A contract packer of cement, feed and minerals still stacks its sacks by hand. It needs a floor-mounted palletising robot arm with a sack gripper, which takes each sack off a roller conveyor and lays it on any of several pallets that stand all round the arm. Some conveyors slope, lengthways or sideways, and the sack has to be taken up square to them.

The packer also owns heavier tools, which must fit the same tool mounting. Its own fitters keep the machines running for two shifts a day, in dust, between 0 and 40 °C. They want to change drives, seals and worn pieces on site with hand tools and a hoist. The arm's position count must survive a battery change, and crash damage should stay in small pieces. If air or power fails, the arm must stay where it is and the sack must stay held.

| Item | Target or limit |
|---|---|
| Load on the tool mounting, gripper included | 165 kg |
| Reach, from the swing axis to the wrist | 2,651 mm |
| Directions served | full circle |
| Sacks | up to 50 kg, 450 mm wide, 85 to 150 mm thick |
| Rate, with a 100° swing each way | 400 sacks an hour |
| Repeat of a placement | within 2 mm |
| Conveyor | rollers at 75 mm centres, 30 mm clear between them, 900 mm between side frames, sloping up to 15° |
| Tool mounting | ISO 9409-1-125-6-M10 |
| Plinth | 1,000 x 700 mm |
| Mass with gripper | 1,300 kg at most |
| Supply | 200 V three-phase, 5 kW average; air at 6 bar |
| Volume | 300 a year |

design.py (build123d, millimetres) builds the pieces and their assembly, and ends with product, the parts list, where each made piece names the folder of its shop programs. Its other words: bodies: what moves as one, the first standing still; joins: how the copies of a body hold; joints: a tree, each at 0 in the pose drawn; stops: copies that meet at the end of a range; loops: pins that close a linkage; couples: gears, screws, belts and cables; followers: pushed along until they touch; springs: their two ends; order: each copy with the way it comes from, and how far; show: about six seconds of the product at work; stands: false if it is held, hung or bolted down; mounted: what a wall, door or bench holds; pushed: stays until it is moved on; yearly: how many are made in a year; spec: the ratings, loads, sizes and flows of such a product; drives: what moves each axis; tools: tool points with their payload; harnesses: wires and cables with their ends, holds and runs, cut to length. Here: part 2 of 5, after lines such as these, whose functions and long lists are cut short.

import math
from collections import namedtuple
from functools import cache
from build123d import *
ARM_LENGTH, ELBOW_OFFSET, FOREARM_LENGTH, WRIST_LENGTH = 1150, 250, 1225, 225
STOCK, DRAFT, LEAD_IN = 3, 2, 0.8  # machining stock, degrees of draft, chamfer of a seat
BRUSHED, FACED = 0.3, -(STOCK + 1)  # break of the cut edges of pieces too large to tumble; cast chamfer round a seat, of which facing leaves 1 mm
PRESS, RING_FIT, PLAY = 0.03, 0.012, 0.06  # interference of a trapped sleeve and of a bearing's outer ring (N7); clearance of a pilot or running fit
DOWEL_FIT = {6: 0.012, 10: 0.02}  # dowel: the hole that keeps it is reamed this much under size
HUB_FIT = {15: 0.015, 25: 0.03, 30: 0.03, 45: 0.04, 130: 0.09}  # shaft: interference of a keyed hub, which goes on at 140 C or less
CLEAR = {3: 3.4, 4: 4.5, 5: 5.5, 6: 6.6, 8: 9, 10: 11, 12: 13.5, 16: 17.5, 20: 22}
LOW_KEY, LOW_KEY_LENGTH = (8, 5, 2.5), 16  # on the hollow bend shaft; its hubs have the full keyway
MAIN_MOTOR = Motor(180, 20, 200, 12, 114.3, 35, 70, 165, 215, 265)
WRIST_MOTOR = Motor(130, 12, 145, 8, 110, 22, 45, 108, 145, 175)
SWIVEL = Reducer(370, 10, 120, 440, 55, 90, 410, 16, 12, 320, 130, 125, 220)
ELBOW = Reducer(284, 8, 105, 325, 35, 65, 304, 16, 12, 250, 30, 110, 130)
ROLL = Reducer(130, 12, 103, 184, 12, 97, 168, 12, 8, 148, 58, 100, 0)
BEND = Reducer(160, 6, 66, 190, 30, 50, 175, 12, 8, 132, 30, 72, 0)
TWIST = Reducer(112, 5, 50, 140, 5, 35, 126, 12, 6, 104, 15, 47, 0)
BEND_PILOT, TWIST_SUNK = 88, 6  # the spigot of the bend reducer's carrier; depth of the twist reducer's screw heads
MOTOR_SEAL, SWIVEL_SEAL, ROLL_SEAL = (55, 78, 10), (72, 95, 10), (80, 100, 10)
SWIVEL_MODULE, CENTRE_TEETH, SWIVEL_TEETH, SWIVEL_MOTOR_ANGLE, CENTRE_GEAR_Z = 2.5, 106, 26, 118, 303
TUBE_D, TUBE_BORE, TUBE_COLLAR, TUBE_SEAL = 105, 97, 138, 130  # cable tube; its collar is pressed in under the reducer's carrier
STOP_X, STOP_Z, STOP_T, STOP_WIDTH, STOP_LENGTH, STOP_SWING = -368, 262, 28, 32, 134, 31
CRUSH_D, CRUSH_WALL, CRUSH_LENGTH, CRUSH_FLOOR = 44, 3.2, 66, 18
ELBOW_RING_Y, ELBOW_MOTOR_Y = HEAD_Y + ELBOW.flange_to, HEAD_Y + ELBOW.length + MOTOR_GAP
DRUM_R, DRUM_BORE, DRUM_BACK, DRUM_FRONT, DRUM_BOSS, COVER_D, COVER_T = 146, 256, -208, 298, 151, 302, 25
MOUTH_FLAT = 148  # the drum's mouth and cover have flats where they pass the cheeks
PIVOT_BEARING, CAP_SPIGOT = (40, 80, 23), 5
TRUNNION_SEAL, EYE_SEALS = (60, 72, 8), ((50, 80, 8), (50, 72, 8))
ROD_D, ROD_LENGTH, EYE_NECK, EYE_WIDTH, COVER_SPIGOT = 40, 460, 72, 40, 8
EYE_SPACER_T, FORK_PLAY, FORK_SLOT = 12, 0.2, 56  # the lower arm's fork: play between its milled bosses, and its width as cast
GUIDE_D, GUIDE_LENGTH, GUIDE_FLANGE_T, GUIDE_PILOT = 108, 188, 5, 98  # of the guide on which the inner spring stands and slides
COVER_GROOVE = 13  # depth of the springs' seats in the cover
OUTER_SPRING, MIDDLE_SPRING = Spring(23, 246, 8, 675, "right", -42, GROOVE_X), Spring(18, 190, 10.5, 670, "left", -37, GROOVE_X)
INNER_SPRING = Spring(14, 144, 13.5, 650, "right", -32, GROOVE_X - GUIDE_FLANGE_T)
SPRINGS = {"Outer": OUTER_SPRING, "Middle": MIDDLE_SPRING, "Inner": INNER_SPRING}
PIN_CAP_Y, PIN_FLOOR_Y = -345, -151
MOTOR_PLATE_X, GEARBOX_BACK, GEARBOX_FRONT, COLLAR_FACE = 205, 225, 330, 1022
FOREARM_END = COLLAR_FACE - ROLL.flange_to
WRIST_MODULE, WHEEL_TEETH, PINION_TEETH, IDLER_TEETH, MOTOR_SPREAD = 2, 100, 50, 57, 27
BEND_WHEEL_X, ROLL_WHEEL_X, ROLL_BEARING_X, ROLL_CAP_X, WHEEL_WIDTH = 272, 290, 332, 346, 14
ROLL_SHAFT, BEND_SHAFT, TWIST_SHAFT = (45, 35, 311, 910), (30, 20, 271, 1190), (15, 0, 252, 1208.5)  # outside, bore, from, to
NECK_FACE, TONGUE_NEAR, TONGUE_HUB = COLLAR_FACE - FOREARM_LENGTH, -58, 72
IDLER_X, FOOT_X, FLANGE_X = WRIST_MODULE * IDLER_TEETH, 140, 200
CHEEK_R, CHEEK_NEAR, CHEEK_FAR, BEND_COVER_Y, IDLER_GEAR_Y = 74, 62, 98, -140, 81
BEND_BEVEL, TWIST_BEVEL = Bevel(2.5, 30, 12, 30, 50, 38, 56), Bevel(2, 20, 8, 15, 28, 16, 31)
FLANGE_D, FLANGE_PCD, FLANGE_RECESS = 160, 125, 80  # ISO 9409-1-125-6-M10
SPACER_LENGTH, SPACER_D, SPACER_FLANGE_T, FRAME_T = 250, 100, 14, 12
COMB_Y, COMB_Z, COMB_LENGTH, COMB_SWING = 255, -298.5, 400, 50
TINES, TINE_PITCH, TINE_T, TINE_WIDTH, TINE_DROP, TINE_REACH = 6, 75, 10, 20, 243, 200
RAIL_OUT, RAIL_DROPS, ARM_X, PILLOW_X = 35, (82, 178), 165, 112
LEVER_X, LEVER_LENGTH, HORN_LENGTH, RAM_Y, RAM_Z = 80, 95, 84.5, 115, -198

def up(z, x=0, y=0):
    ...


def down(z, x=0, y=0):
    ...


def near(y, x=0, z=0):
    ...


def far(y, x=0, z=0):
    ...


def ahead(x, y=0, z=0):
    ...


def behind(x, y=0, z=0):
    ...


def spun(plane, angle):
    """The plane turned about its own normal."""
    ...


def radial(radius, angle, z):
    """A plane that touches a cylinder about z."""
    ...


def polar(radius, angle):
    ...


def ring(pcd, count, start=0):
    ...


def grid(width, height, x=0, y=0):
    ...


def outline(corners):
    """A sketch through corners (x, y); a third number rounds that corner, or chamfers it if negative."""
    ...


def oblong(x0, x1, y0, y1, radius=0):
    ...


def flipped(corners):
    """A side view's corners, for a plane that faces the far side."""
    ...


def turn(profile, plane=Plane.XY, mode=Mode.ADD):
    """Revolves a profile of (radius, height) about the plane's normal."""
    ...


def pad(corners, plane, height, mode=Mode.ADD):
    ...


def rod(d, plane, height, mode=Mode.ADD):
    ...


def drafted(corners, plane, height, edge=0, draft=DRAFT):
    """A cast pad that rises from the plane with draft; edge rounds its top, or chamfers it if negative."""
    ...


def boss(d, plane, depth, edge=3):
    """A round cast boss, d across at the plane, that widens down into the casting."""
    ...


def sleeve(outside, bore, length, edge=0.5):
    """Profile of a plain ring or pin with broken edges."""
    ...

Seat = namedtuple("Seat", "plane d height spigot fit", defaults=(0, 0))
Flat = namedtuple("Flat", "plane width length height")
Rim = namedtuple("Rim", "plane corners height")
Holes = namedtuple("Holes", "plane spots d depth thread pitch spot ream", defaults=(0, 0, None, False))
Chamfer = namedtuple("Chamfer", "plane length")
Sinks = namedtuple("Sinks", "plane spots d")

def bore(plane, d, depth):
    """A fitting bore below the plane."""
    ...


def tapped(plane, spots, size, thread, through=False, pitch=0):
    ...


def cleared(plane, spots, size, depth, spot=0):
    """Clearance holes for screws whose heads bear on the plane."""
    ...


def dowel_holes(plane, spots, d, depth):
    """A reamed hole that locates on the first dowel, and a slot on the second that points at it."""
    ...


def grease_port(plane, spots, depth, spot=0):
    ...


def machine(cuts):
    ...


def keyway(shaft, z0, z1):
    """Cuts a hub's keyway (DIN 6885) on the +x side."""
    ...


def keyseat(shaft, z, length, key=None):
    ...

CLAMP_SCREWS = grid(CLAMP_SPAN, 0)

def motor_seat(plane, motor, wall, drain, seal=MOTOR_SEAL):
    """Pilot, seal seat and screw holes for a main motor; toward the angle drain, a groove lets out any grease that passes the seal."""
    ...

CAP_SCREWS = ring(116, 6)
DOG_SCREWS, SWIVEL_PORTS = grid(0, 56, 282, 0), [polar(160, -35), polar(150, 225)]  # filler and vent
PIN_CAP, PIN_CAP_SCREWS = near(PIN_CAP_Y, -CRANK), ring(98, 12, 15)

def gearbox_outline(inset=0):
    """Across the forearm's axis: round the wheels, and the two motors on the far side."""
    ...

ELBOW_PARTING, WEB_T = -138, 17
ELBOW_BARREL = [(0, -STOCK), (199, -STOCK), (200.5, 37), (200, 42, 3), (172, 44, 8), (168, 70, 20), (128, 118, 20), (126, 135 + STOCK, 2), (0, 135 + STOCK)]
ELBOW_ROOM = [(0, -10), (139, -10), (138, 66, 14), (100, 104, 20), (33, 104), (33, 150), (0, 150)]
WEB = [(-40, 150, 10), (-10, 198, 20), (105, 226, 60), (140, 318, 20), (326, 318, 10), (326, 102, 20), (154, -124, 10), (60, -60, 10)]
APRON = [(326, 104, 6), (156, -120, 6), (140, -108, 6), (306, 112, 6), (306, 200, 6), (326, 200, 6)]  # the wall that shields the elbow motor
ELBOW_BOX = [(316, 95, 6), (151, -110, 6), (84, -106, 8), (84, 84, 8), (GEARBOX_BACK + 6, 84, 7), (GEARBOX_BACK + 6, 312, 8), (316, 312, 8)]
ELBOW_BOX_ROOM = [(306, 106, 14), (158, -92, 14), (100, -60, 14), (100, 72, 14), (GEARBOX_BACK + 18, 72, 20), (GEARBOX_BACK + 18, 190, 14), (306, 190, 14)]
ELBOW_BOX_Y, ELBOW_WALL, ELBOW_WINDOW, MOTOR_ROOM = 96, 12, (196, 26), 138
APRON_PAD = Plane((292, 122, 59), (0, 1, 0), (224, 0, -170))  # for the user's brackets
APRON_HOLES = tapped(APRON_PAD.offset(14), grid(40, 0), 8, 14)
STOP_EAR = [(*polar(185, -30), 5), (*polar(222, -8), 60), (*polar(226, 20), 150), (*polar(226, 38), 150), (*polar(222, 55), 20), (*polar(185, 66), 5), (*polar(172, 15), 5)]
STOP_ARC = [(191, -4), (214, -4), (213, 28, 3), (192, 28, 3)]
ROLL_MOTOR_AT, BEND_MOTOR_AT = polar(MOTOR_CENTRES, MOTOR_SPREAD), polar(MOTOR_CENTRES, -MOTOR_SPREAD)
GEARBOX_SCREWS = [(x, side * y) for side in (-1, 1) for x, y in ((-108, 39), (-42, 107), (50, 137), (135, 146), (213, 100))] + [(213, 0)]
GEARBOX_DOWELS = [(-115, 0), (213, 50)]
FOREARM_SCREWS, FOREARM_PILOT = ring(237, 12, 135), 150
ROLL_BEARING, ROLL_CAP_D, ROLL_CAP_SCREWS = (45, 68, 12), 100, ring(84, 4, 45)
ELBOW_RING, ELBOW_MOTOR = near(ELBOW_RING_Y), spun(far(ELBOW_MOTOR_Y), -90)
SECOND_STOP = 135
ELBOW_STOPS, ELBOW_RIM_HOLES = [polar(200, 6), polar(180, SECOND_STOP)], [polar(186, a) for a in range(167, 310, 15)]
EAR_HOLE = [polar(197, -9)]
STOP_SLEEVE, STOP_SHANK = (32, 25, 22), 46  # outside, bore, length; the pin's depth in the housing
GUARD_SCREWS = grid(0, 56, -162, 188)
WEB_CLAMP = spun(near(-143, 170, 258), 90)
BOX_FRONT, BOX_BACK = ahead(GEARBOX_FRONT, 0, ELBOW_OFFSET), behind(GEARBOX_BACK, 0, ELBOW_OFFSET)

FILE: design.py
ROLL_CAP_SEAT = ahead(ROLL_CAP_X, 0, ELBOW_OFFSET)
ELBOW_CUTS = [
    Seat(ELBOW_RING, 340, 6), bore(ELBOW_RING, ELBOW.case + PLAY, 42), tapped(ELBOW_RING, ring(ELBOW.pcd, ELBOW.count), 12, 24),
    Holes(ELBOW_RING.offset(STOCK), ELBOW_RIM_HOLES, 14, 48), Holes(near(-179), EAR_HOLE, 14, 30),
    *[Seat(near(ELBOW_RING_Y, *at), 38, 6) for at in ELBOW_STOPS], Holes(ELBOW_RING, ELBOW_STOPS, STOP_SLEEVE[1], STOP_SHANK, ream=True),
    Seat(ELBOW_MOTOR, 240, 8), *motor_seat(ELBOW_MOTOR, MAIN_MOTOR, 33, 180),
    Seat(ROLL_CAP_SEAT, 124, 8), Seat(BOX_FRONT.offset(8), 170, 12, ROLL_CAP_D), Seat(BOX_FRONT, 270, 14, FOREARM_PILOT - 2 * PLAY, 8), tapped(BOX_FRONT, FOREARM_SCREWS, 10, 28),
    bore(ROLL_CAP_SEAT, ROLL_BEARING[1] - RING_FIT, ROLL_CAP_X - ROLL_BEARING_X), Seat(BOX_FRONT.offset(-20), 63, 22), tapped(ROLL_CAP_SEAT, ROLL_CAP_SCREWS, 5, 16),
    Flat(ahead(GEARBOX_FRONT, -159, 188), 68, 108, 8), tapped(ahead(GEARBOX_FRONT), GUARD_SCREWS, 8, 16),
    Rim(BOX_BACK, gearbox_outline(-1.5), 6), tapped(BOX_BACK, GEARBOX_SCREWS, 6, 14), Holes(BOX_BACK, GEARBOX_DOWELS, 6 - DOWEL_FIT[6], 12, ream=True),
    APRON_HOLES, tapped(WEB_CLAMP, CLAMP_SCREWS, 6, 14), grease_port(far(218, 268, ELBOW_OFFSET), grid(0, 90), 16, spot=5), grease_port(ELBOW_MOTOR, [(0, -104)], 41)]
ELBOW_SINKS = [Sinks(ELBOW_RING.offset(STOCK), ELBOW_RIM_HOLES, 15), Sinks(near(-177), EAR_HOLE, 15), Sinks(far(ELBOW_RING_Y + 43), flipped(ELBOW_RIM_HOLES), 16),
               Sinks(APRON_HOLES.plane, APRON_HOLES.spots, 9)]


@cache
def elbow_box_core():
    floor, inner = ELBOW_PARTING + WEB_T, MOTOR_ROOM + ELBOW_WALL + 2
    with BuildPart() as core:
        with BuildSketch(far(floor)) as side:
            add(outline(flipped(ELBOW_BOX_ROOM)))
            Circle(inner, mode=Mode.SUBTRACT)
            fillet(side.vertices().filter_by(lambda corner: abs(Vector(corner).length - inner) < 0.01), 12)
        extrude(amount=ELBOW_BOX_Y - ELBOW_WALL - floor)
        fillet(core.edges().filter_by(Plane.XZ), 8)
        turn([(0, 0), (172, 0), (170, 70, 20), (128, 120), (0, 120)], far(ELBOW_RING_Y), Mode.SUBTRACT)
        fillet(core.edges(Select.NEW), 4)
        pad(gearbox_outline(), BOX_BACK, GEARBOX_BACK - GEARBOX_FRONT, Mode.SUBTRACT)
        fillet(core.edges(Select.NEW), 6)
        rod(56, far(ELBOW_BOX_Y - ELBOW_WALL - 1, *ELBOW_WINDOW), ELBOW_WALL + 2)
    return core.part


@cache
def elbow_box():
    with BuildPart() as box:
        pad(flipped(ELBOW_BOX), far(ELBOW_PARTING + 4), ELBOW_BOX_Y - ELBOW_PARTING - 4)
        turn([(0, -6), (MOTOR_ROOM, -6, 5), (MOTOR_ROOM, 200), (0, 200)], ELBOW_MOTOR, Mode.SUBTRACT)
        fillet(box.edges(Select.NEW), 3)
        fillet(box.faces().sort_by(Axis.Y)[-1].edges(), 2.5)
    return box.part


def gearbox_on_box():
    with BuildPart() as gearbox:
        add(drafted(gearbox_outline(), BOX_FRONT.offset(GEARBOX_BACK - GEARBOX_FRONT - STOCK), GEARBOX_FRONT - GEARBOX_BACK - 2, 2, draft=0))
        chamfer(gearbox.faces().sort_by(Axis.X)[0].edges(), STOCK + 0.5)
        for x in (258, 296):  # lugs for the user's equipment
            pad([(-84, 310), (-84, 384, 12), (-44, 384, 12), (-30, 350)], ahead(x), 18)
            fillet(gearbox.edges(Select.NEW), 4)
        add(elbow_box())
        fillet(gearbox.edges(Select.NEW), 5)
    return gearbox.part


@cache
def elbow_housing_casting():
    with BuildPart() as housing:
        turn(ELBOW_BARREL, far(ELBOW_RING_Y))
        add(drafted(flipped(WEB), far(ELBOW_PARTING), WEB_T))
        fillet(housing.edges(Select.NEW), 6)
        add(elbow_box())
        fillet(housing.edges(Select.NEW), 5)
        turn([(0, -1), (127, -1, 4), (127, 190), (0, 190)], BOX_BACK, Mode.SUBTRACT)  # room for the motor plate and for the cutter that faces its seat
        add(gearbox_on_box())
        add(drafted(flipped(APRON), far(ELBOW_PARTING + 10), 290, 2, draft=0))
        add(drafted(oblong(-32, 32, -24, 24, 6), APRON_PAD.offset(-3), 17, 2))
        fillet(housing.edges(Select.NEW), 3)
        add(drafted([(150, -34, 4), (195, -30, 8), (195, 30, 8), (150, 34, 4)], spun(far(ELBOW_PARTING), -SECOND_STOP), 26, 3))  # backs the second stop
        boss(ROLL_CAP_D + 2 * STOCK, ROLL_CAP_SEAT.offset(STOCK), 26, 0)
        turn([(0, -24), (131, -24, 5), (131, STOCK, FACED), (78, STOCK), (78, 8 + STOCK), (0, 8 + STOCK)], BOX_FRONT)
        add(drafted(STOP_EAR, near(ELBOW_PARTING), 39))
        revolve(spun(ELBOW_RING, 18).location * (Plane.XZ.location * outline(STOP_ARC)), Axis((0, 0, 0), (0, -1, 0)), 34)
        for z, reach in ((66, 292), (154, 300)):  # gussets from the ring to the gearbox
            loft([near(y).location * outline(oblong((84 if z > 100 else 150) - 0.28 * y, x, z - half, z + half, 4)) for y, x, half in ((-130, reach, 10), (-172, 150 if z > 100 else 212, 7))])
        add(drafted(oblong(302, GEARBOX_FRONT + 4, 140, 236, 6), near(ELBOW_PARTING + 8), 56, 3))  # ear for the cable guard
        add(drafted(oblong(-54, 54, -17, 17, 12), WEB_CLAMP.offset(-10), 10))
        fillet(housing.edges(Select.NEW), 3)
        turn(ELBOW_ROOM, far(ELBOW_RING_Y), Mode.SUBTRACT)
        pad(gearbox_outline(14), BOX_FRONT.offset(GEARBOX_BACK - GEARBOX_FRONT - 10), 96, Mode.SUBTRACT)
        rod(56, BOX_FRONT.offset(-30), 56, Mode.SUBTRACT)
        add(elbow_box_core(), mode=Mode.SUBTRACT)
    return housing.part


def make_elbow_housing():
    with BuildPart() as housing:
        add(elbow_housing_casting())
        machine(ELBOW_CUTS)
        machine(ELBOW_SINKS)
    return housing.part


# ================================================================ forearm: z from the gearbox's face
TUBE_LENGTH = FOREARM_END - GEARBOX_FRONT
# A web behind the collar holds the seal of the roll reducer's grease room; the facing of the flange's back runs out in a cast relief
FOREARM = [(71, -5), (130, -STOCK), (130, 22, -3), (110.5, 22), (107.5, 19, 1.5), (103.5, 23), (82, 24, 14), (81, 182, 20), (73, 194, 20),
           (72, TUBE_LENGTH - 36, 8), (92, TUBE_LENGTH - 33, 4), (92, TUBE_LENGTH + STOCK, FACED),
           (61, TUBE_LENGTH + 4), (61, TUBE_LENGTH - 21, 2), (44, TUBE_LENGTH - 21), (44, TUBE_LENGTH - 39, 2), (61, TUBE_LENGTH - 46, 8), (62, 190, 20), (71, 176, 20)]
COLLAR_Z, ROLL_SEAL_SEAT = TUBE_LENGTH - 16, up(TUBE_LENGTH - 24)
HOSE_CLIPS, ROLL_PORTS = [radial(76, 90, 240), radial(95, 75, COLLAR_Z)], [radial(94, angle, COLLAR_Z) for angle in (45, -15)]
FOREARM_PADS, COLLAR_PAD = [behind(-78, 0, 535), ahead(78, 0, 535)], radial(95, 195, COLLAR_Z)  # for the user's brackets
STEP_BOSSES = [radial(85, angle, 168) for angle in (90, 270)]
FOREARM_CUTS = [Seat(down(0), 280, 10), bore(down(0), FOREARM_PILOT, 10), Seat(up(20), 270, 6, 216), cleared(down(0), FOREARM_SCREWS, 10, 24),
                Seat(up(TUBE_LENGTH), 200, 10), bore(up(TUBE_LENGTH), ROLL.case + PLAY, 8), tapped(up(TUBE_LENGTH), ring(ROLL.pcd, ROLL.count), 8, 27),
                Seat(ROLL_SEAL_SEAT, 116, 6), bore(ROLL_SEAL_SEAT, *ROLL_SEAL[1:])]
SPARE_THREADS = [*[tapped(plane, grid(24, 0), 6, 9) for plane in FOREARM_PADS], tapped(COLLAR_PAD, grid(0, 12), 4, 8), tapped(radial(92, 165, COLLAR_Z), [(0, 0)], 6, 10)]
FOREARM_HOLES = [tapped(HOSE_CLIPS[0], [(0, 0)], 6, 15, through=True), tapped(HOSE_CLIPS[1], [(0, 0)], 6, 10), *[grease_port(plane, [(0, 0)], 34) for plane in ROLL_PORTS], *SPARE_THREADS]
FOREARM_SINKS = [Sinks(cut.plane, cut.spots, cut.d + 1) for cut in SPARE_THREADS]


@cache
def forearm_casting():
    with BuildPart() as forearm:
        turn(FOREARM)
        for plane in HOSE_CLIPS + ROLL_PORTS + STEP_BOSSES:
            boss(18, plane, 7, 1)
        add(drafted(oblong(-10, 10, -12, 12, 3), COLLAR_PAD.offset(-6), 6, 1))
        for plane in FOREARM_PADS:
            add(drafted(oblong(-22, 22, -12, 12, 5), plane.offset(-11), 11, 2))
            fillet(forearm.edges(Select.NEW), 3)
    return forearm.part


def make_forearm():
    with BuildPart() as forearm:
        add(forearm_casting())
        machine(FOREARM_CUTS + FOREARM_HOLES)
        machine(FOREARM_SINKS)
    return forearm.part


# ================================================================ wrist tongue: about the wrist centre
NECK = [(0, NECK_FACE - 6), (80, NECK_FACE - 6), (80, -171, -3), (54, -169, 4), (52, -30), (0, -30)]
TONGUE_HEAD = [(0, TONGUE_NEAR - STOCK), (65, TONGUE_NEAR - STOCK), (67, 0), (65, 56, 10), (37, 57, 2), (35, TONGUE_HUB + STOCK), (0, TONGUE_HUB + STOCK)]
NECK_SCREWS = ring(130, 10, 0)
BEND_CARRIER_SCREWS = [polar(53, side * a) for side in (-1, 1) for a in (20, 58, 96, 135)]
CHEEK_BEARING, CHEEK_SEAL, CHEEK_BOSS, CROSS_BEARING = (60, 78, 10), (65, 80, 8), 94, (15, 32, 9)
CHEEK_BEARING_Y = TONGUE_HUB - CHEEK_BEARING[2]
CHEEK_SEAL_Y = CHEEK_BEARING_Y - 1 - CHEEK_SEAL[2]
CARTRIDGE_D, CARTRIDGE_T, CARTRIDGE_SCREWS = 104, 10, ring(91, 6)
CROSS_SEAT_Y, KEEPER_T, KEEPER_SCREWS = 36, 2, ring(46, 3)
NECK_CLIP = far(52.5, -150)  # holds the tool's hose between the roll and the bend
TONGUE_CUTS = [
    Seat(behind(NECK_FACE - 3), 180, 10), bore(behind(NECK_FACE - 3), ROLL.carrier + PLAY, 3), Seat(behind(NECK_FACE + CARTRIDGE_T + 8), CARTRIDGE_D + 2, CARTRIDGE_T + 8),
    Seat(ahead(NECK_FACE + 30), 170, 6, 112), cleared(behind(NECK_FACE), NECK_SCREWS, 10, 34),
    Seat(near(TONGUE_NEAR), 150, 8), bore(near(TONGUE_NEAR), BEND_PILOT + PLAY / 2, 5), tapped(near(TONGUE_NEAR), BEND_CARRIER_SCREWS, 10, 16),
    tapped(near(-57, -129), grid(0, 22), 5, 7), tapped(NECK_CLIP, [(0, 0)], 6, 9, through=True)._replace(spot=(14, 4)),
    Seat(far(TONGUE_HUB), 90, 8), Seat(far(CHEEK_BEARING_Y), 100, 16, CHEEK_BEARING[0], CHEEK_BEARING[2]),
    Seat(far(CHEEK_SEAL_Y - 1), 108, CHEEK_SEAL[2] + 2, CHEEK_SEAL[0], CHEEK_SEAL[2] + 2), bore(far(TONGUE_HUB), CROSS_BEARING[1] - RING_FIT, TONGUE_HUB - CROSS_SEAT_Y), Seat(far(30), 27, 6),
    tapped(far(TONGUE_HUB), KEEPER_SCREWS, 4, 8), grease_port(far(52, -129), [(0, 0)], 12, spot=4)]


@cache
def wrist_tongue_casting():
    with BuildPart() as tongue:
        turn(NECK, ahead(0))
        turn(TONGUE_HEAD, far(0))
        add(drafted(oblong(-140, -118, -20, 20, 5), near(-45), 12, 2))  # pad for the user's brackets
        turn([(0, NECK_FACE - 8), (44.5, NECK_FACE - 8), (44, -26), (36, -20), (0, -20)], ahead(0), Mode.SUBTRACT)
        turn([(0, TONGUE_NEAR - 8), (42, TONGUE_NEAR - 8), (43.5, 33, 6), (0, 33)], far(0), Mode.SUBTRACT)
    return tongue.part


def make_wrist_tongue():
    with BuildPart() as tongue:
        add(wrist_tongue_casting())
        machine(TONGUE_CUTS)
    return tongue.part


# ================================================================ wrist fork and bend housing: x toward the flange
TWIST_FACE = FLANGE_X - TWIST.flange_to
FORK_SCREWS, FORK_DOWELS = grid(38, 100, -103, 0), grid(0, 100, -103, 0)
TWIST_PORTS = [up(69, FOOT_X + 6, 16), down(-69, FOOT_X + 6, 16)]
GEAR_COVER_SCREWS = [polar(67.5, a) for a in (90, 150, 210, 270)] + [(IDLER_X + x, z) for x, z in (polar(67.5, a) for a in (-90, -30, 30, 90))] + grid(0, 135, IDLER_X / 2)
BEND_COVER_SCREWS = ring(209, 8, 22.5)
FORK_CUTS = [
    Seat(ahead(TWIST_FACE), 143, 30), bore(ahead(TWIST_FACE), TWIST.case + PLAY, 17), Seat(ahead(IDLER_X), 47, 34), tapped(ahead(TWIST_FACE), ring(TWIST.pcd, TWIST.count), 6, 13),
    cleared(ahead(FOOT_X + 15), FORK_SCREWS, 10, 15, spot=5), Holes(ahead(FOOT_X + 17), FORK_DOWELS, 10 - DOWEL_FIT[10], 17 + STOCK, ream=True), Flat(behind(FOOT_X, -105), 90, 150, 8),
    *[grease_port(plane, [(0, 0)], 62) for plane in TWIST_PORTS],
    Flat(far(CHEEK_FAR, IDLER_X / 2), 280, 160, 8), tapped(far(CHEEK_FAR), GEAR_COVER_SCREWS, 5, 11),
    *[Seat(far(IDLER_GEAR_Y - 4, x), 124, CHEEK_FAR - IDLER_GEAR_Y + 4) for x in (0, IDLER_X)],
    Seat(far(TONGUE_HUB, IDLER_X), 66, 5), tapped(far(TONGUE_HUB, IDLER_X), KEEPER_SCREWS, 4, 8),
    bore(far(TONGUE_HUB, IDLER_X), CROSS_BEARING[1] - RING_FIT, TONGUE_HUB - CROSS_SEAT_Y), Seat(far(30, IDLER_X), 27, 6),
    Seat(near(CHEEK_SEAL_Y), 120, 8), bore(near(CHEEK_SEAL_Y), *CHEEK_SEAL[1:]), bore(near(CHEEK_BEARING_Y - 1), CHEEK_BEARING[1] - RING_FIT, CHEEK_BEARING[2] + 1.5), Seat(near(80), 72, 8),
    Seat(near(-34, IDLER_X), 50, 108), Seat(near(33, IDLER_X), 47, 67)]


def cheek_outline(radius):
    return oblong(-radius, IDLER_X + radius, -radius, radius, radius - 0.5)


@cache
def wrist_fork_casting():
    with BuildPart() as fork:
        add(drafted(cheek_outline(CHEEK_R), near(CHEEK_FAR + STOCK), CHEEK_FAR - CHEEK_NEAR + STOCK, 6))  # gear cheek
        boss(CHEEK_BOSS, near(CHEEK_SEAL_Y - STOCK), 14, 0)
        turn([(0, -37), (28, -37), (31, 64), (0, 64)], far(0, IDLER_X))
        turn([(0, IDLER_X - 4), (24, IDLER_X - 4), (36, 130, 8), (69, 138, 6), (69, TWIST_FACE + STOCK), (0, TWIST_FACE + STOCK)], ahead(0))
        pad(oblong(-138, 66, -66, 66, 12), ahead(FOOT_X - STOCK), 17 + STOCK)
        for plane in TWIST_PORTS:
            boss(17, plane, 8, 1)
        add(drafted(cheek_outline(60), near(CHEEK_FAR + STOCK + 1), 23, 2), mode=Mode.SUBTRACT)
        turn([(0, IDLER_X), (19, IDLER_X), (20, TWIST_FACE - 14), (52, TWIST_FACE - 14), (53, TWIST_FACE + 5), (0, TWIST_FACE + 5)], ahead(0), Mode.SUBTRACT)
        turn([(0, -40), (21, -40), (20.5, 29, 4), (0, 29)], far(0, IDLER_X), Mode.SUBTRACT)
        turn([(0, 46), (33.5, 46), (32, 80), (0, 80)], far(0), Mode.SUBTRACT)
    return fork.part


def make_wrist_fork():
    with BuildPart() as fork:
        add(wrist_fork_casting())
        machine(FORK_CUTS)
    return fork.part


BEND_SEAT_Y = TONGUE_NEAR - BEND.flange_from
BEND_HOUSING_CUTS = [
    Seat(near(BEND_COVER_Y), 340, 8), Seat(near(BEND_SEAT_Y), 194, 52), bore(near(BEND_SEAT_Y), BEND.case + PLAY, 27),
    tapped(near(BEND_SEAT_Y), ring(BEND.pcd, BEND.count), 8, 18), tapped(near(BEND_COVER_Y), BEND_COVER_SCREWS, 5, 11),
    Flat(ahead(FOOT_X, -102), 96, 150, 8), Chamfer(spun(ahead(FOOT_X, BEND_COVER_Y), -90), 140),
    tapped(ahead(FOOT_X), FORK_SCREWS, 10, 23), *dowel_holes(ahead(FOOT_X), FORK_DOWELS, 10, 15)]


@cache
def bend_housing_casting():
    parting = far(BEND_COVER_Y - STOCK)
    with BuildPart() as housing:
        turn([(0, 0), (114, 0), (111, 81, 8), (0, 81)], parting)
        add(drafted([(40, -96, 6), (108, -68, 40), (FOOT_X + 5, -68, -6), (FOOT_X + 5, 68, -6), (108, 68, 40), (40, 96, 6)], parting, 77))
        fillet(housing.edges(Select.NEW), 3)
        add(drafted([(-100, -34, 5), (-123, -20, 5), (-123, -4, 5), (-104, 14, 5)], parting, 40))  # lug for the zero mark
        turn([(0, -1), (94, -1), (92, 52), (77, 52), (76, 90), (0, 90)], parting, Mode.SUBTRACT)
    return housing.part


def make_bend_housing():
    with BuildPart() as housing:
        add(bend_housing_casting())
        machine(BEND_HOUSING_CUTS)
    return housing.part


# ================================================================ balancer drum: about its pivot, x along the rod
# An M16 screw draws each trunnion's foot on to the drum with 100 kN: it would lift at 810 N m, and sees 410
DRUM_SCREWS, TRUNNION_D, TRUNNION_DEPTH = ring(280, 8, 22.5), TRUNNION_SEAL[0], 3
TRUNNION_PLANES = [near(TRUNNION_DEPTH - DRUM_BOSS), far(DRUM_BOSS - TRUNNION_DEPTH)]
DRUM_VENTS, END_DRAFT, EYE_THREADS = ring(210, 8, 22.5), 1.2, tapped(near(-128), grid(0, 26, 0, 101), 8, 12)
DRUM_CUTS = [tapped(behind(DRUM_BACK - 3), DRUM_VENTS, 8, 15, through=True),  # vents, which also take jacking screws to unload the crank pin
             Seat(ahead(DRUM_FRONT), 330, 10), bore(ahead(DRUM_FRONT), DRUM_BORE + 6, COVER_SPIGOT + 2), tapped(ahead(DRUM_FRONT), DRUM_SCREWS, 10, 23),
             *[Flat(plane, 50, 90, 8) for plane in (near(-MOUTH_FLAT, DRUM_FRONT - 16), far(MOUTH_FLAT, DRUM_FRONT - 16))],
             *[cut for plane in (near(-DRUM_BOSS), far(DRUM_BOSS)) for cut in (Seat(plane, 110, 8), bore(plane, TRUNNION_D + PLAY / 2, TRUNNION_DEPTH))],
             *[tapped(plane, [(0, 0)], 16, 20.5, through=True) for plane in TRUNNION_PLANES], EYE_THREADS]
DRUM_SINKS = [*[Sinks(behind(DRUM_BACK - 3 + abs(y) * math.tan(math.radians(END_DRAFT))), [(y, z)], 9) for y, z in DRUM_VENTS], Sinks(EYE_THREADS.plane, EYE_THREADS.spots, 9)]


@cache
def drum_casting():
    with BuildPart() as drum:
        turn([(0, DRUM_BACK - 4), (DRUM_R - 1, DRUM_BACK - 4, 30), (DRUM_R, DRUM_FRONT - 34, 10), (152, DRUM_FRONT - 26, 6), (152, DRUM_FRONT + STOCK, FACED), (0, DRUM_FRONT + STOCK)], ahead(0))
        for plane in (near(-DRUM_BOSS - STOCK), far(DRUM_BOSS + STOCK)):
            boss(96, plane, 22, 0)
            fillet(drum.edges(Select.NEW), 5)
        add(drafted(oblong(-14, 14, 70, 128, 6), near(-60), 68, 3))  # pad for a lifting eye
        fillet(drum.edges(Select.NEW), 5)
        for side in (-1, 1):  # draft on the closed end
            split(bisect_by=Plane((DRUM_BACK - 3, 0, 0), z_dir=polar(1, side * END_DRAFT)))
        turn([(0, DRUM_BACK + 9), (DRUM_BORE / 2, DRUM_BACK + 11, 12), (DRUM_BORE / 2, DRUM_FRONT + STOCK), (0, DRUM_FRONT + STOCK)], ahead(0), Mode.SUBTRACT)
    return drum.part


def make_drum():
    with BuildPart() as drum:
        add(drum_casting())
        machine(DRUM_CUTS)
        machine(DRUM_SINKS)
    return drum.part


# ================================================================ turned pieces
def round_piece(profile, cuts=()):
    with BuildPart() as piece:
        turn(profile)
        machine(cuts)
    return piece.part


CABLE_TUBE = [(TUBE_BORE / 2, -6, -2), (TUBE_COLLAR / 2 + 0.05, -6, -0.5), (TUBE_COLLAR / 2 + 0.05, 0), (TUBE_D / 2, 0), (TUBE_D / 2, 200, -1), (TUBE_BORE / 2, 200, -2)]
TRUNNION_SEAT = PIVOT_BEARING[0] / 2 + 0.006  # k6
TRUNNION = [(CLEAR[16] / 2, 0), (TRUNNION_D / 2, 0, -0.5), (TRUNNION_D / 2, 18, -1), (24, 18), (24, 20), (TRUNNION_SEAT, 20), (TRUNNION_SEAT, 43, -1), (13, 43), (13, 35), (CLEAR[16] / 2, 35)]
PIVOT_CAP = [(0, 4), (34, 4), (34, -CAP_SPIGOT), (40 - PLAY / 2, -CAP_SPIGOT, -0.5), (40 - PLAY / 2, 0), (68, 0, -0.5), (68, 8, -1), (40, 8), (38, 18, 3), (0, 18)]
PIVOT_CAP_CUTS = [cleared(up(8), CAP_SCREWS, 8, 8), grease_port(up(18), [(0, -26)], 14)]
PIN_LENGTH = PIN_FLOOR_Y - PIN_CAP_Y - 0.5
CRANK_PIN_SHAPE, CRANK_PIN_CUTS = sleeve(PIVOT_BEARING[0], 0, PIN_LENGTH, 1), [tapped(up(PIN_LENGTH), [(0, 0)], 16, 28)]  # the thread takes a puller
# The crank pin slides through both spacers, which the fork shuts in. The pair is faced to suit, so that the eye stands in line with the rod's bush
EYE_SPACER = sleeve(EYE_SEALS[0][0], PIVOT_BEARING[0] + PLAY / 2, EYE_SPACER_T)
STOP_PIN_R = (STOP_SLEEVE[1] + PRESS) / 2
ELBOW_STOP = [(0, -STOP_SHANK), (STOP_PIN_R, -STOP_SHANK, -1), (STOP_PIN_R, STOP_SLEEVE[2]), (14, STOP_SLEEVE[2]), (14, STOP_SLEEVE[2] + 3, -0.5), (0, STOP_SLEEVE[2] + 3)]
CRUSH_TUBE = [(0, CRUSH_LENGTH - CRUSH_FLOOR), (CRUSH_D / 2 - CRUSH_WALL, CRUSH_LENGTH - CRUSH_FLOOR), (CRUSH_D / 2 - CRUSH_WALL, 0, -0.3), (CRUSH_D / 2, 0, -0.3), (CRUSH_D / 2, CRUSH_LENGTH, -3), (0, CRUSH_LENGTH)]
CRUSH_TUBE_CUTS = [tapped(up(CRUSH_LENGTH), [(0, 0)], 8, CRUSH_FLOOR, through=True)]
PIN_CAP_SHAPE = [(0, 0), (57, 0, -0.5), (57, 10, -1.5), (0, 10)]
PIN_CAP_CUTS = [cleared(up(10), PIN_CAP_SCREWS, 6, 10), Holes(up(10), [(0, 0)], 5, 4)]
# Each spring is centred by a step of the plate and by a groove of the cover
SPRING_BORES = [spring.outer - 2 * spring.wire for spring in SPRINGS.values()]
OUTER_STEP, MIDDLE_STEP, INNER_STEP = (d / 2 - 0.5 for d in SPRING_BORES)
SPRING_PLATE = [(11, 0), (11, -25), (18, -25), (18, -50, -1), (122, -50, -3), (122, OUTER_SPRING.seat, -1), (OUTER_STEP, OUTER_SPRING.seat), (OUTER_STEP, MIDDLE_SPRING.seat, -1),
                (MIDDLE_STEP, MIDDLE_SPRING.seat), (MIDDLE_STEP, INNER_SPRING.seat, -1), (INNER_STEP, INNER_SPRING.seat), (INNER_STEP, -14), (30, 0)]
# The rod runs in an oil-less bush. Its carrier draws out forward, while the cover stays on the springs
ROD_WIPER, ROD_BUSH = (ROD_D, 50, 7), (50, ROD_D + 2 * PLAY, 40)  # pressing closes the bush's bore by 0.03
BUSH_BARREL, BUSH_FLANGE, BUSH_FLANGE_T, BUSH_SUNK, BUSH_SCREWS = 60, 82, 7, 12, ring(72, 4, 45)
BUSH_CARRIER = [((ROD_BUSH[0] - PRESS) / 2, BUSH_SUNK, -0.5), (BUSH_BARREL / 2, BUSH_SUNK, -1), (BUSH_BARREL / 2, BUSH_FLANGE_T), (BUSH_FLANGE / 2, BUSH_FLANGE_T, -0.5), (BUSH_FLANGE / 2, 0, -0.5),
                ((BUSH_BARREL - PLAY / 2) / 2, 0), ((BUSH_BARREL - PLAY / 2) / 2, -36, -1), ((ROD_BUSH[0] - PRESS) / 2, -36, -0.5)]
BUSH_CARRIER_CUTS = [cleared(up(BUSH_FLANGE_T), BUSH_SCREWS, 5, BUSH_FLANGE_T)]
# The inner spring holds the guide's flange on the cover; the bore at its other end steadies the rod
SPRING_GUIDE = [(GUIDE_PILOT / 2 + 0.1, 0, -1), (INNER_SPRING.outer / 2, 0, -0.5), (INNER_SPRING.outer / 2, GUIDE_FLANGE_T), (GUIDE_D / 2, GUIDE_FLANGE_T, -3.5), (GUIDE_D / 2, GUIDE_LENGTH - 30),
                (GUIDE_D / 2 - 10, GUIDE_LENGTH, 4), (ROD_D / 2 + 0.25, GUIDE_LENGTH, -1), (ROD_D / 2 + 0.25, 112), (BUSH_BARREL / 2 + 2, 100), (BUSH_BARREL / 2 + 2, COVER_GROOVE + 1),
                (GUIDE_PILOT / 2 + 0.1, COVER_GROOVE + 1)]
SHAFT_BEARING, BEARING_SEAT = (30, 55, 13), 0.003  # a k5 seat stands this far over its radius
SHAFT_BEARING_SEAT, FLOATING_SEAT = (SHAFT_BEARING[1] - RING_FIT) / 2, (SHAFT_BEARING[1] - 0.04) / 2  # the roller bearing's outer ring turns, and is held by its fit (R6)
# Rings between a hub and its bearing; those behind the bevels are ground to set the mesh
BEND_SHIM_T, ROLL_SHIM_T = 3, 2
TWIST_SHIM, BEND_SHIM, ROLL_SHIM = sleeve(20, 15.2, 5, 0), sleeve(37, 30.2, BEND_SHIM_T, 0), sleeve(52, 45.2, ROLL_SHIM_T, 0)
# The cartridge is centred in the roll reducer's carrier and screwed to it. Its two bearings locate the bend shaft, which floats in a roller bearing at the elbow
CARTRIDGE_SEAT, CARTRIDGE_PILOT = -NECK_FACE - BEND_BEVEL.back - BEND_SHIM_T - 2 * SHAFT_BEARING[2], ROLL.bore + PLAY / 2

CARTRIDGE = [(24, -5, -0.5), (CARTRIDGE_PILOT / 2, -5, -0.5), (CARTRIDGE_PILOT / 2, 0), (CARTRIDGE_D / 2, 0, -0.5), (CARTRIDGE_D / 2, CARTRIDGE_T, -0.5), (34, CARTRIDGE_T),
             (34, CARTRIDGE_SEAT + 33, -1), (SHAFT_BEARING_SEAT, CARTRIDGE_SEAT + 33, -0.5), (SHAFT_BEARING_SEAT, CARTRIDGE_SEAT), (24, CARTRIDGE_SEAT)]
CARTRIDGE_CUTS = [cleared(down(0), CARTRIDGE_SCREWS, 6, CARTRIDGE_T)]
BORE_CLIP, SHAFT_CLIP, ROLL_CLIP = (58, 48, 2), (33.8, 29.2, 1.5), (48.6, 44, 1.5)  # DIN 472 55, light series SW 30 and SW 45 as seated: outside, inside, thickness
CARTRIDGE_GROOVE = Seat(up(CARTRIDGE_SEAT + 2 * SHAFT_BEARING[2]), BORE_CLIP[0], 2.15)
BEND_SHAFT_GROOVES = [Seat(plane, 32, 1.6, SHAFT_CLIP[1]) for plane in (down(COLLAR_FACE + CARTRIDGE_SEAT), up(FOREARM_LENGTH - BEND_BEVEL.front))]
ROLL_SHAFT_GROOVE = Seat(up(ROLL_BEARING_X + ROLL_BEARING[2]), 47, 1.6, ROLL_CLIP[1])
# A lip seal closes the gearbox round each of the three shafts; the roll shaft's sits in the cap that keeps its bearing
ROLL_SHAFT_SEAL, BEND_SHAFT_SEAL, TWIST_SHAFT_SEAL, ROLL_CAP_T = (45, 62, 8), (30, 52, 7), (15, 22, 4), 11
ROLL_CAP = [(ROLL_SHAFT_SEAL[1] / 2, -1.9, -0.5), ((ROLL_BEARING[1] - PLAY) / 2, -1.9, -0.3), ((ROLL_BEARING[1] - PLAY) / 2, 0), (ROLL_CAP_D / 2, 0, -0.5), (ROLL_CAP_D / 2, ROLL_CAP_T, -1),
            (25, ROLL_CAP_T, -0.5), (25, ROLL_CAP_T - 2), (ROLL_SHAFT_SEAL[1] / 2, ROLL_CAP_T - 2)]
ROLL_CAP_CUTS = [cleared(up(ROLL_CAP_T), ROLL_CAP_SCREWS, 5, ROLL_CAP_T)]
# A bevel's shaft ends this far inside it, so that an end plate and a screw clamp the hub
NIP, TWIST_PLATE_T = 0.5, 3
CROSS_SHAFT = [(0, TWIST_BEVEL.front + NIP), (7.5 + BEARING_SEAT, TWIST_BEVEL.front + NIP, -0.5), (7.5 + BEARING_SEAT, 45), (9.5, 45), (9.5, 63), (7.5 + BEARING_SEAT, 63),
               (7.5 + BEARING_SEAT, CHEEK_FAR - 1, -0.5), (0, CHEEK_FAR - 1)]
KEY_LENGTH = 12
CROSS_SHAFT_KEYS = [keyseat(15, z, KEY_LENGTH) for z in (24, IDLER_GEAR_Y + WHEEL_WIDTH / 2)]
CROSS_SHAFT_THREAD = tapped(down(TWIST_BEVEL.front + NIP), [(0, 0)], 5, 11)
BEND_COVER = [(0, 18), (68, 18), (78, 0), (112, 0, -0.5), (112, 8, -1.5), (90, 8, 4), (78, 26, 8), (0, 26)]
BEND_COVER_CUTS = [cleared(up(8), BEND_COVER_SCREWS, 5, 8), grease_port(up(26), [polar(60, 42)], 8)]
FLANGE_T = WRIST_LENGTH - FLANGE_X
# The tool flange's solid middle closes the twist reducer's bore
TOOL_FLANGE = [(0, 0), ((TWIST.carrier + PLAY) / 2, 0), ((TWIST.carrier + PLAY) / 2, -4, -0.5), (FLANGE_D / 2, -4, -0.5), (FLANGE_D / 2, FLANGE_T, -1),
               (FLANGE_RECESS / 2, FLANGE_T, -0.5), (FLANGE_RECESS / 2, FLANGE_T - 8), (0, FLANGE_T - 8)]
TWIST_CARRIER_SCREWS, TOOL_SCREWS, TOOL_DOWEL = ring(63, 10), ring(FLANGE_PCD, 6, 30), [(FLANGE_PCD / 2, 0)]
TOOL_FLANGE_CUTS = [cleared(up(9), TWIST_CARRIER_SCREWS, 8, 9, spot=8), tapped(up(FLANGE_T), TOOL_SCREWS, 10, 20), Holes(up(FLANGE_T), TOOL_DOWEL, 10, 10, ream=True)]
SPACER_FLANGE = [(35, -5, -0.5), ((FLANGE_RECESS - PLAY) / 2, -5, -0.8), ((FLANGE_RECESS - PLAY) / 2, 0), (75, 0, -0.5), (75, SPACER_FLANGE_T, -1),
                 (SPACER_D / 2 + 0.2, SPACER_FLANGE_T), (SPACER_D / 2 + 0.2, 8), (35, 8)]
SPACER_FLANGE_CUTS = [cleared(up(SPACER_FLANGE_T), TOOL_SCREWS, 10, SPACER_FLANGE_T), Holes(up(SPACER_FLANGE_T), TOOL_DOWEL, 10.1, SPACER_FLANGE_T, ream=True)]


def make_cable_tube():
    return round_piece(CABLE_TUBE)


def make_trunnion():
    return round_piece(TRUNNION)


def make_pivot_cap():
    return round_piece(PIVOT_CAP, PIVOT_CAP_CUTS)


def make_crank_pin():
    return round_piece(CRANK_PIN_SHAPE, CRANK_PIN_CUTS)


def make_eye_spacer():
    return round_piece(EYE_SPACER)


def make_elbow_stop():
    return round_piece(ELBOW_STOP)


def make_crush_tube():
    return round_piece(CRUSH_TUBE, CRUSH_TUBE_CUTS)


def make_twist_shim():
    return round_piece(TWIST_SHIM)


def make_bend_shim():
    return round_piece(BEND_SHIM)


def make_roll_shim():
    return round_piece(ROLL_SHIM)


def make_pin_cap():
    return round_piece(PIN_CAP_SHAPE, PIN_CAP_CUTS)


def make_spring_plate():
    return round_piece(SPRING_PLATE)


def make_bush_carrier():
    return round_piece(BUSH_CARRIER, BUSH_CARRIER_CUTS)


def make_spring_guide():
    return round_piece(SPRING_GUIDE)


def make_roll_cap():
    return round_piece(ROLL_CAP, ROLL_CAP_CUTS)


def make_pinion_cartridge():
    return round_piece(CARTRIDGE, [CARTRIDGE_GROOVE, *CARTRIDGE_CUTS])


def make_cross_shaft():
    return round_piece(CROSS_SHAFT, [*CROSS_SHAFT_KEYS, CROSS_SHAFT_THREAD])


def make_bend_cover():
    return round_piece(BEND_COVER, BEND_COVER_CUTS)


def make_tool_flange():
    return round_piece(TOOL_FLANGE, TOOL_FLANGE_CUTS)


def make_spacer_flange():
    return round_piece(SPACER_FLANGE, SPACER_FLANGE_CUTS)


# ================================================================ spur gears
# The blank's profile; the shaft; where its keyed bore and its teeth start and end
Gear = namedtuple("Gear", "module teeth blank shaft keyed toothed grooves", defaults=((),))
# The spur gears run at up to 21 m/s, so their flanks are ground after hardening
BACKLASH, BEVEL_BACKLASH, GEAR_GRADE = 0.06, 0.15, "ISO 1328 grade 5"  # a finished tooth is this much thin
# A motor's pinion slides on over the key; an end plate and a screw clamp it against the shaft's shoulder, so its bore is 0.5 longer than the shaft
PINION_BORE, SWIVEL_PINION_LENGTH, SWIVEL_RECESS, END_PLATE_T = 37.5, 82, 19.5, 5


def tip(module, teeth):
    return module * (teeth + 2) / 2


def tight(shaft):
    return (shaft - HUB_FIT[shaft]) / 2


def wrist_pinion(length):
    r, start = tip(WRIST_MODULE, PINION_TEETH), length - WHEEL_WIDTH - 2
    return Gear(WRIST_MODULE, PINION_TEETH, [(11, 0, -0.5), (22, 0, -1), (22, start), (r, start), (r, length), (15, length, -0.5), (15, PINION_BORE), (11, PINION_BORE)],
                22, (0, PINION_BORE), (start, length))


def plain_gear(module, teeth, shaft, width):
    r = tip(module, teeth)
    return Gear(module, teeth, [(tight(shaft), 0, -0.5), (r, 0), (r, width), (tight(shaft), width, -0.5)], shaft, (0, width), (0, width))


CENTRE_GEAR = plain_gear(SWIVEL_MODULE, CENTRE_TEETH, SWIVEL.bore, 22)
SWIVEL_PINION = Gear(SWIVEL_MODULE, SWIVEL_TEETH, [(22, 0, -0.5), (35, 0), (35, 50), (SWIVEL_SEAL[0] / 2, 54), (SWIVEL_SEAL[0] / 2, SWIVEL_PINION_LENGTH, -1),
                                                   (17.5, SWIVEL_PINION_LENGTH, -0.5), (17.5, SWIVEL_RECESS), (22, SWIVEL_RECESS)], 35, (SWIVEL_RECESS, SWIVEL_PINION_LENGTH), (0, 26),
                     [Seat(up(26), 76, 22, 56)])  # a neck for the hob to run out in
ROLL_HUB, BEND_HUB, WHEEL_TIP = ROLL_BEARING_X - ROLL_SHIM_T - ROLL_WHEEL_X, ROLL_WHEEL_X - BEND_WHEEL_X, tip(WRIST_MODULE, WHEEL_TEETH)
ROLL_BORE = ROLL_SHAFT[2] - ROLL_WHEEL_X  # behind the keyed bore lie the bend shaft's seal and bearing
ROLL_WHEEL = Gear(WRIST_MODULE, WHEEL_TEETH, [(FLOATING_SEAT, 0, -0.5), (WHEEL_TIP, 0), (WHEEL_TIP, WHEEL_WIDTH), (30, WHEEL_WIDTH, 4), (30, ROLL_HUB, -0.5), (tight(45), ROLL_HUB, -0.5),
                                              (tight(45), ROLL_BORE), (BEND_SHAFT_SEAL[1] / 2, ROLL_BORE), (BEND_SHAFT_SEAL[1] / 2, SHAFT_BEARING[2], -0.5), (FLOATING_SEAT, SHAFT_BEARING[2])],
                  45, (ROLL_BORE, ROLL_HUB), (0, WHEEL_WIDTH))
BEND_WHEEL = Gear(WRIST_MODULE, WHEEL_TEETH, [(tight(30), 0, -0.5), (WHEEL_TIP, 0), (WHEEL_TIP, WHEEL_WIDTH), (23, WHEEL_WIDTH), (19, BEND_HUB), (tight(30), BEND_HUB, -0.5)],
                  30, (0, BEND_HUB), (0, WHEEL_WIDTH))
PINION_X = MOTOR_PLATE_X + 8
ROLL_PINION, BEND_PINION = (wrist_pinion(x + WHEEL_WIDTH + 1 - PINION_X) for x in (ROLL_WHEEL_X, BEND_WHEEL_X))
IDLER_GEAR = plain_gear(WRIST_MODULE, IDLER_TEETH, 15, WHEEL_WIDTH)
ROLL_SPLINE, SPLINE_X = plain_gear(1.5, 42, 45, 20), ROLL_SHAFT[3] - 20  # the roll reducer's input slides on to it


def half_tooth(module, teeth, radius, backlash):
    """Half the angle that a 20 degree involute tooth spans at this radius."""
    pitch, pressure = module * teeth / 2, math.radians(20)
    at = math.acos(min(1, pitch * math.cos(pressure) / radius))
    return math.degrees((math.pi * module / 2 - backlash) / (2 * pitch) + math.tan(pressure) - pressure - math.tan(at) + at)


def spur_gear(gear):
    root, top = gear.module * (gear.teeth / 2 - 1.25), tip(gear.module, gear.teeth)
    foot = max(root, gear.module * gear.teeth / 2 * math.cos(math.radians(20)))
    side = [(r, half_tooth(gear.module, gear.teeth, r, BACKLASH)) for r in (foot, 0.55 * foot + 0.45 * top, top + 0.3)]
    step, edges = 360 / gear.teeth, []
    rising, falling = [polar(r, step - a) for r, a in side], [polar(r, a) for r, a in side]
    floor = [falling[0], *([polar(root, side[0][1]), polar(root, step - side[0][1])] if foot > root else []), rising[0]]
    edges += [Edge.make_three_point_arc(*rising), Edge.make_line(rising[-1], falling[-1]), Edge.make_three_point_arc(*falling[::-1])]
    edges += [Edge.make_line(a, b) for a, b in zip(floor, floor[1:])]
    gap = Solid.extrude(Pos(0, 0, gear.toothed[0]) * Face(Wire(edges)), (0, 0, gear.toothed[1] - gear.toothed[0]))
    with BuildPart() as wheel:
        turn(gear.blank)
        machine(gear.grooves)
        keyway(gear.shaft, *gear.keyed)
        with PolarLocations(0, gear.teeth):
            add(gap, mode=Mode.SUBTRACT)
    return wheel.part


def make_centre_gear():
    return spur_gear(CENTRE_GEAR)


def make_swivel_pinion():
    return spur_gear(SWIVEL_PINION)


def make_roll_wheel():
    return spur_gear(ROLL_WHEEL)


def make_bend_wheel():
    return spur_gear(BEND_WHEEL)


def make_roll_pinion():
    return spur_gear(ROLL_PINION)


def make_bend_pinion():
    return spur_gear(BEND_PINION)


@cache
def make_roll_spline():
    return spur_gear(ROLL_SPLINE)


def make_idler_gear():
    return spur_gear(IDLER_GEAR)


# ================================================================ sawn pieces; the wrist shafts' z runs along the forearm, from the elbow
# The twist shaft runs on its motor and in two needle bearings, so that it would whirl at 6300 rpm and turns 3240; thrust bearings tie it to the bend shaft's ends
NEEDLE_CUP, NEEDLE_XS, THRUST_BEARING, COUPLING_KEY_X = (15, 21, 16), (550, BEND_SHAFT[3] - 32), (15, 28, 4), 260
ROLL_SHAFT_KEYS = [keyseat(45, z + 10, KEY_LENGTH) for z in (ROLL_SHAFT[2], SPLINE_X)]
BEND_SHAFT_KEYS = [keyseat(30, z + BEND_HUB / 2, LOW_KEY_LENGTH, LOW_KEY) for z in (BEND_WHEEL_X, FOREARM_LENGTH - BEND_BEVEL.back)]
BEND_SHAFT_BORES = [Holes(down(BEND_SHAFT[2]), [(0, 0)], 21.5, NEEDLE_XS[0] - BEND_SHAFT[2]), Holes(down(NEEDLE_XS[0]), [(0, 0)], NEEDLE_CUP[1], NEEDLE_CUP[2], ream=True),
                    Holes(up(BEND_SHAFT[3]), [(0, 0)], NEEDLE_CUP[1], BEND_SHAFT[3] - NEEDLE_XS[1], ream=True), Holes(down(BEND_SHAFT[2]), [(0, 0)], TWIST_SHAFT_SEAL[1], TWIST_SHAFT_SEAL[2] + 1, ream=True)]
BEND_SHAFT_CUTS = [*BEND_SHAFT_KEYS, *BEND_SHAFT_BORES, *BEND_SHAFT_GROOVES]
TWIST_SHAFT_KEYS, TWIST_SHAFT_THREAD = [keyseat(15, z, KEY_LENGTH) for z in (COUPLING_KEY_X, FOREARM_LENGTH - 24)], tapped(up(TWIST_SHAFT[3]), [(0, 0)], 5, 11)
TWIST_SEAT, TWIST_SEAT_X = TWIST_SHAFT[0] + PRESS, FOREARM_LENGTH - TWIST_BEVEL.back  # r6 under the bevel, as this shaft has no shoulder to clamp it against
SHAFT_LEAD = (0.4, 2)  # depth and length of the taper that starts a ring on a hollow shaft
BALANCER_ROD = (ROD_D, 0, 0, ROD_LENGTH)
BALANCER_ROD_CUTS = [tapped(plane, [(0, 0)], 20, 40) for plane in (down(0), up(ROD_LENGTH))]
SPACER_WALL = 4
SPACER_TUBE = (SPACER_D, SPACER_D - 2 * SPACER_WALL, 8, SPACER_LENGTH - 8)
SPACER_TUBE_CUTS = [tapped(behind(-SPACER_D / 2, 0, SPACER_LENGTH - 40), [(0, 0)], 6, SPACER_WALL + 0.2, through=True)]
COMB_SHAFT, COMB_KEY = (25, 0, -ARM_X - 18, ARM_X + 18), 20
COMB_SHAFT_CUTS = [keyseat(25, z, COMB_KEY) for z in (-ARM_X, -LEVER_X, ARM_X)]
TINE_XS = [(k - (TINES - 1) / 2) * TINE_PITCH for k in range(TINES)]
RAIL_SECTION = (25, 10)
RAIL_CUTS = [cleared(up(RAIL_SECTION[1]), [(x, 0) for x in (*TINE_XS, -ARM_X, ARM_X)], 6, RAIL_SECTION[1])]


def bar(sizes, cuts=(), edge=0):
    outside, inside, start, end = sizes
    return round_piece([(inside / 2, start), (outside / 2, start, -edge), (outside / 2, end, -edge), (inside / 2, end)], cuts)


def lead_ins(sizes):
    """The tapers at a shaft's two ends."""
    (outside, _, start, end), (depth, length) = sizes, SHAFT_LEAD
    return [(outside / 2 - depth, start), (outside / 2, start + length)], [(outside / 2, end - length), (outside / 2 - depth, end)]


def hollow_shaft(sizes, cuts):
    (_, inside, start, end), (rear, front) = sizes, lead_ins(sizes)
    return round_piece([(inside / 2, start), *rear, *front, (inside / 2, end)], cuts)


def make_roll_shaft():
    return hollow_shaft(ROLL_SHAFT, [*ROLL_SHAFT_KEYS, ROLL_SHAFT_GROOVE])


def make_bend_shaft():
    return hollow_shaft(BEND_SHAFT, BEND_SHAFT_CUTS)


def make_twist_shaft():
    d, _, start, end = TWIST_SHAFT
    return round_piece([(0, start), (d / 2, start), (d / 2, TWIST_SEAT_X), (TWIST_SEAT / 2, TWIST_SEAT_X), (TWIST_SEAT / 2, end), (0, end)], [*TWIST_SHAFT_KEYS, TWIST_SHAFT_THREAD])


def make_balancer_rod():
    return bar(BALANCER_ROD, BALANCER_ROD_CUTS)


def make_spacer_tube():
    return bar(SPACER_TUBE, SPACER_TUBE_CUTS)


def make_comb_shaft():
    return bar(COMB_SHAFT, COMB_SHAFT_CUTS, BRUSHED)


def make_comb_rail():
    with BuildPart() as rail:
        Box(COMB_LENGTH, *RAIL_SECTION, align=(Align.CENTER, Align.CENTER, Align.MIN))
        chamfer(rail.edges().filter_by(Plane.YZ), BRUSHED)
        machine(RAIL_CUTS)
    return rail.part


# ================================================================ pieces from plate
def plate(flat, thickness, cuts=(), edge=0):
    """edge breaks the outline and the windows on both faces."""
    with BuildPart() as piece:
        extrude(flat, thickness, dir=(0, 0, 1))
        if edge:
            chamfer([e for face in piece.faces().filter_by(Axis.Z) for e in face.edges() if not e.is_closed], edge)
        machine(cuts)
    return piece.part


EYE = [(-EYE_NECK, -28, 3), (-36, -52, 52), (52, -52, 52), (52, 52, 52), (-36, 52, 52), (-EYE_NECK, 28, 3)]
EYE_SEAT = (EYE_WIDTH + PIVOT_BEARING[2]) / 2
EYE_CUTS = [bore(up(EYE_WIDTH), PIVOT_BEARING[1] - RING_FIT, EYE_SEAT), bore(up(EYE_WIDTH - EYE_SEAT), EYE_SEALS[1][1], EYE_WIDTH - EYE_SEAT),
            tapped(behind(-EYE_NECK, 0, EYE_WIDTH / 2), [(0, 0)], 20, 40, through=True), grease_port(far(52, -8, EYE_WIDTH / 2), [(0, 0)], 15)]  # on the bearing's grease groove
COVER_FACE, GROOVE_FLOOR, BUSH_SEAT = down(COVER_SPIGOT), down(COVER_GROOVE), up(COVER_T - BUSH_SUNK)
COVER_HOLES = Holes(down(0), ring(172, 4, 45), 6.6, COVER_T)  # for the screws that hold it on the mill
DRUM_COVER_CUTS = [Seat(COVER_FACE, 320, COVER_SPIGOT, DRUM_BORE + 5.7, COVER_SPIGOT), *[Seat(GROOVE_FLOOR, spring.outer + 1, COVER_GROOVE, d - 1) for spring, d in zip((OUTER_SPRING, MIDDLE_SPRING), SPRING_BORES)],
                   Seat(GROOVE_FLOOR, INNER_SPRING.outer + 1, COVER_GROOVE, GUIDE_PILOT, COVER_GROOVE), bore(down(0), BUSH_BARREL, COVER_T - BUSH_SUNK + 1),
                   Seat(BUSH_SEAT, BUSH_FLANGE + 2, BUSH_SUNK), tapped(BUSH_SEAT, BUSH_SCREWS, 5, COVER_T - BUSH_SUNK, through=True), cleared(up(COVER_T), DRUM_SCREWS, 10, COVER_T)]
WRIST_MOTORS = [(0, 0), ROLL_MOTOR_AT, BEND_MOTOR_AT]
OUTLETS = [(240, 22), (240, -22)]  # air and signals for the tool
MOTOR_PLATE = [*gearbox_outline()[:3], (220, -62, 12), (258, -42, 16), (258, 42, 16), (220, 62, 12), *gearbox_outline()[3:]]
MOTOR_PLATE_T = GEARBOX_BACK - MOTOR_PLATE_X
WRIST_MOTOR_SCREWS = [(y + u, z + v) for y, z in WRIST_MOTORS for u, v in ring(WRIST_MOTOR.pcd, 4, 45)]
MOTOR_PLATE_CUTS = [cleared(down(0), GEARBOX_SCREWS, 6, MOTOR_PLATE_T), *[bore(down(0, *at), WRIST_MOTOR.pilot, MOTOR_PLATE_T) for at in WRIST_MOTORS],
                    *dowel_holes(down(0), GEARBOX_DOWELS, 6, MOTOR_PLATE_T),
                    tapped(down(0), WRIST_MOTOR_SCREWS, 8, MOTOR_PLATE_T, through=True), tapped(up(MOTOR_PLATE_T), OUTLETS, 20, MOTOR_PLATE_T, True, pitch=1)]
GEAR_COVER_T = 8
GEAR_COVER_CUTS = [cleared(up(GEAR_COVER_T), GEAR_COVER_SCREWS, 5, GEAR_COVER_T), grease_port(up(GEAR_COVER_T), [(IDLER_X / 2, 40)], GEAR_COVER_T)]
DOG = [(260, -46, 6), (312, -46, 12), (389, -22, 8), (389, 22, 8), (312, 46, 12), (260, 46, 6)]
DOG_T = 20
DOG_CUTS = [cleared(up(DOG_T), DOG_SCREWS, 16, DOG_T)]
SWIVEL_STOP = [(-26, -26, 25), (22, -26, 30), (48, -STOP_WIDTH / 2, 30), (STOP_LENGTH, -STOP_WIDTH / 2, 15), (STOP_LENGTH, STOP_WIDTH / 2, 15), (48, STOP_WIDTH / 2, 30), (22, 26, 30), (-26, 26, 25)]
STOP_FACES = [Flat(plane, 170, 60, 2) for plane in (down(0, 54), up(STOP_T, 54))]  # from plate of 30
SWIVEL_STOP_CUTS = [Holes(up(STOP_T), [(0, 0)], 20, STOP_T, ream=True)]
PILLOW_SPAN, PAD_RODS = 56, grid(0, 180)
FRAME_BOLTS, FRAME_DOWEL = ring(FLANGE_PCD, 6), [(0, FLANGE_PCD / 2)]
PILLOW_SCREWS = [spot for at in grid(2 * PILLOW_X, 2 * COMB_Y) for spot in grid(0, PILLOW_SPAN, *at)]
RAM_BLOCK_XS = (-LEVER_X - 44, -LEVER_X + 44)
RAM_BLOCK_SCREWS = [(side * x, side * y) for side in (1, -1) for block in RAM_BLOCK_XS for x, y in grid(0, 32, block, RAM_Y)]
HORN_TIP, LEVER_TIP = (polar(length, 90 + COMB_SWING / 2) for length in (HORN_LENGTH, LEVER_LENGTH))
COMB_BUFFERS = grid(272, 2 * (COMB_Y + HORN_TIP[0]))
VALVE_X, VALVE_SCREWS, PAD_RAM_SCREWS = -125, grid(0, 120, -125, 0), grid(24, 224)
FRAME_TOP = -SPACER_LENGTH
FRAME_END = [(-152, -304, 12), (-LEVER_X - 12, -304, 3), (-LEVER_X - 12, -200, 8), (-LEVER_X + 12, -200, 8), (-LEVER_X + 12, -304, 3), (152, -304, 12)]
FRAME_WINDOWS = [oblong(-48, 84, 146, 282, 15), oblong(-84, 48, -282, -146, 15), oblong(84, 134, -70, 70, 15), oblong(-134, -84, -44, 44, 15)]
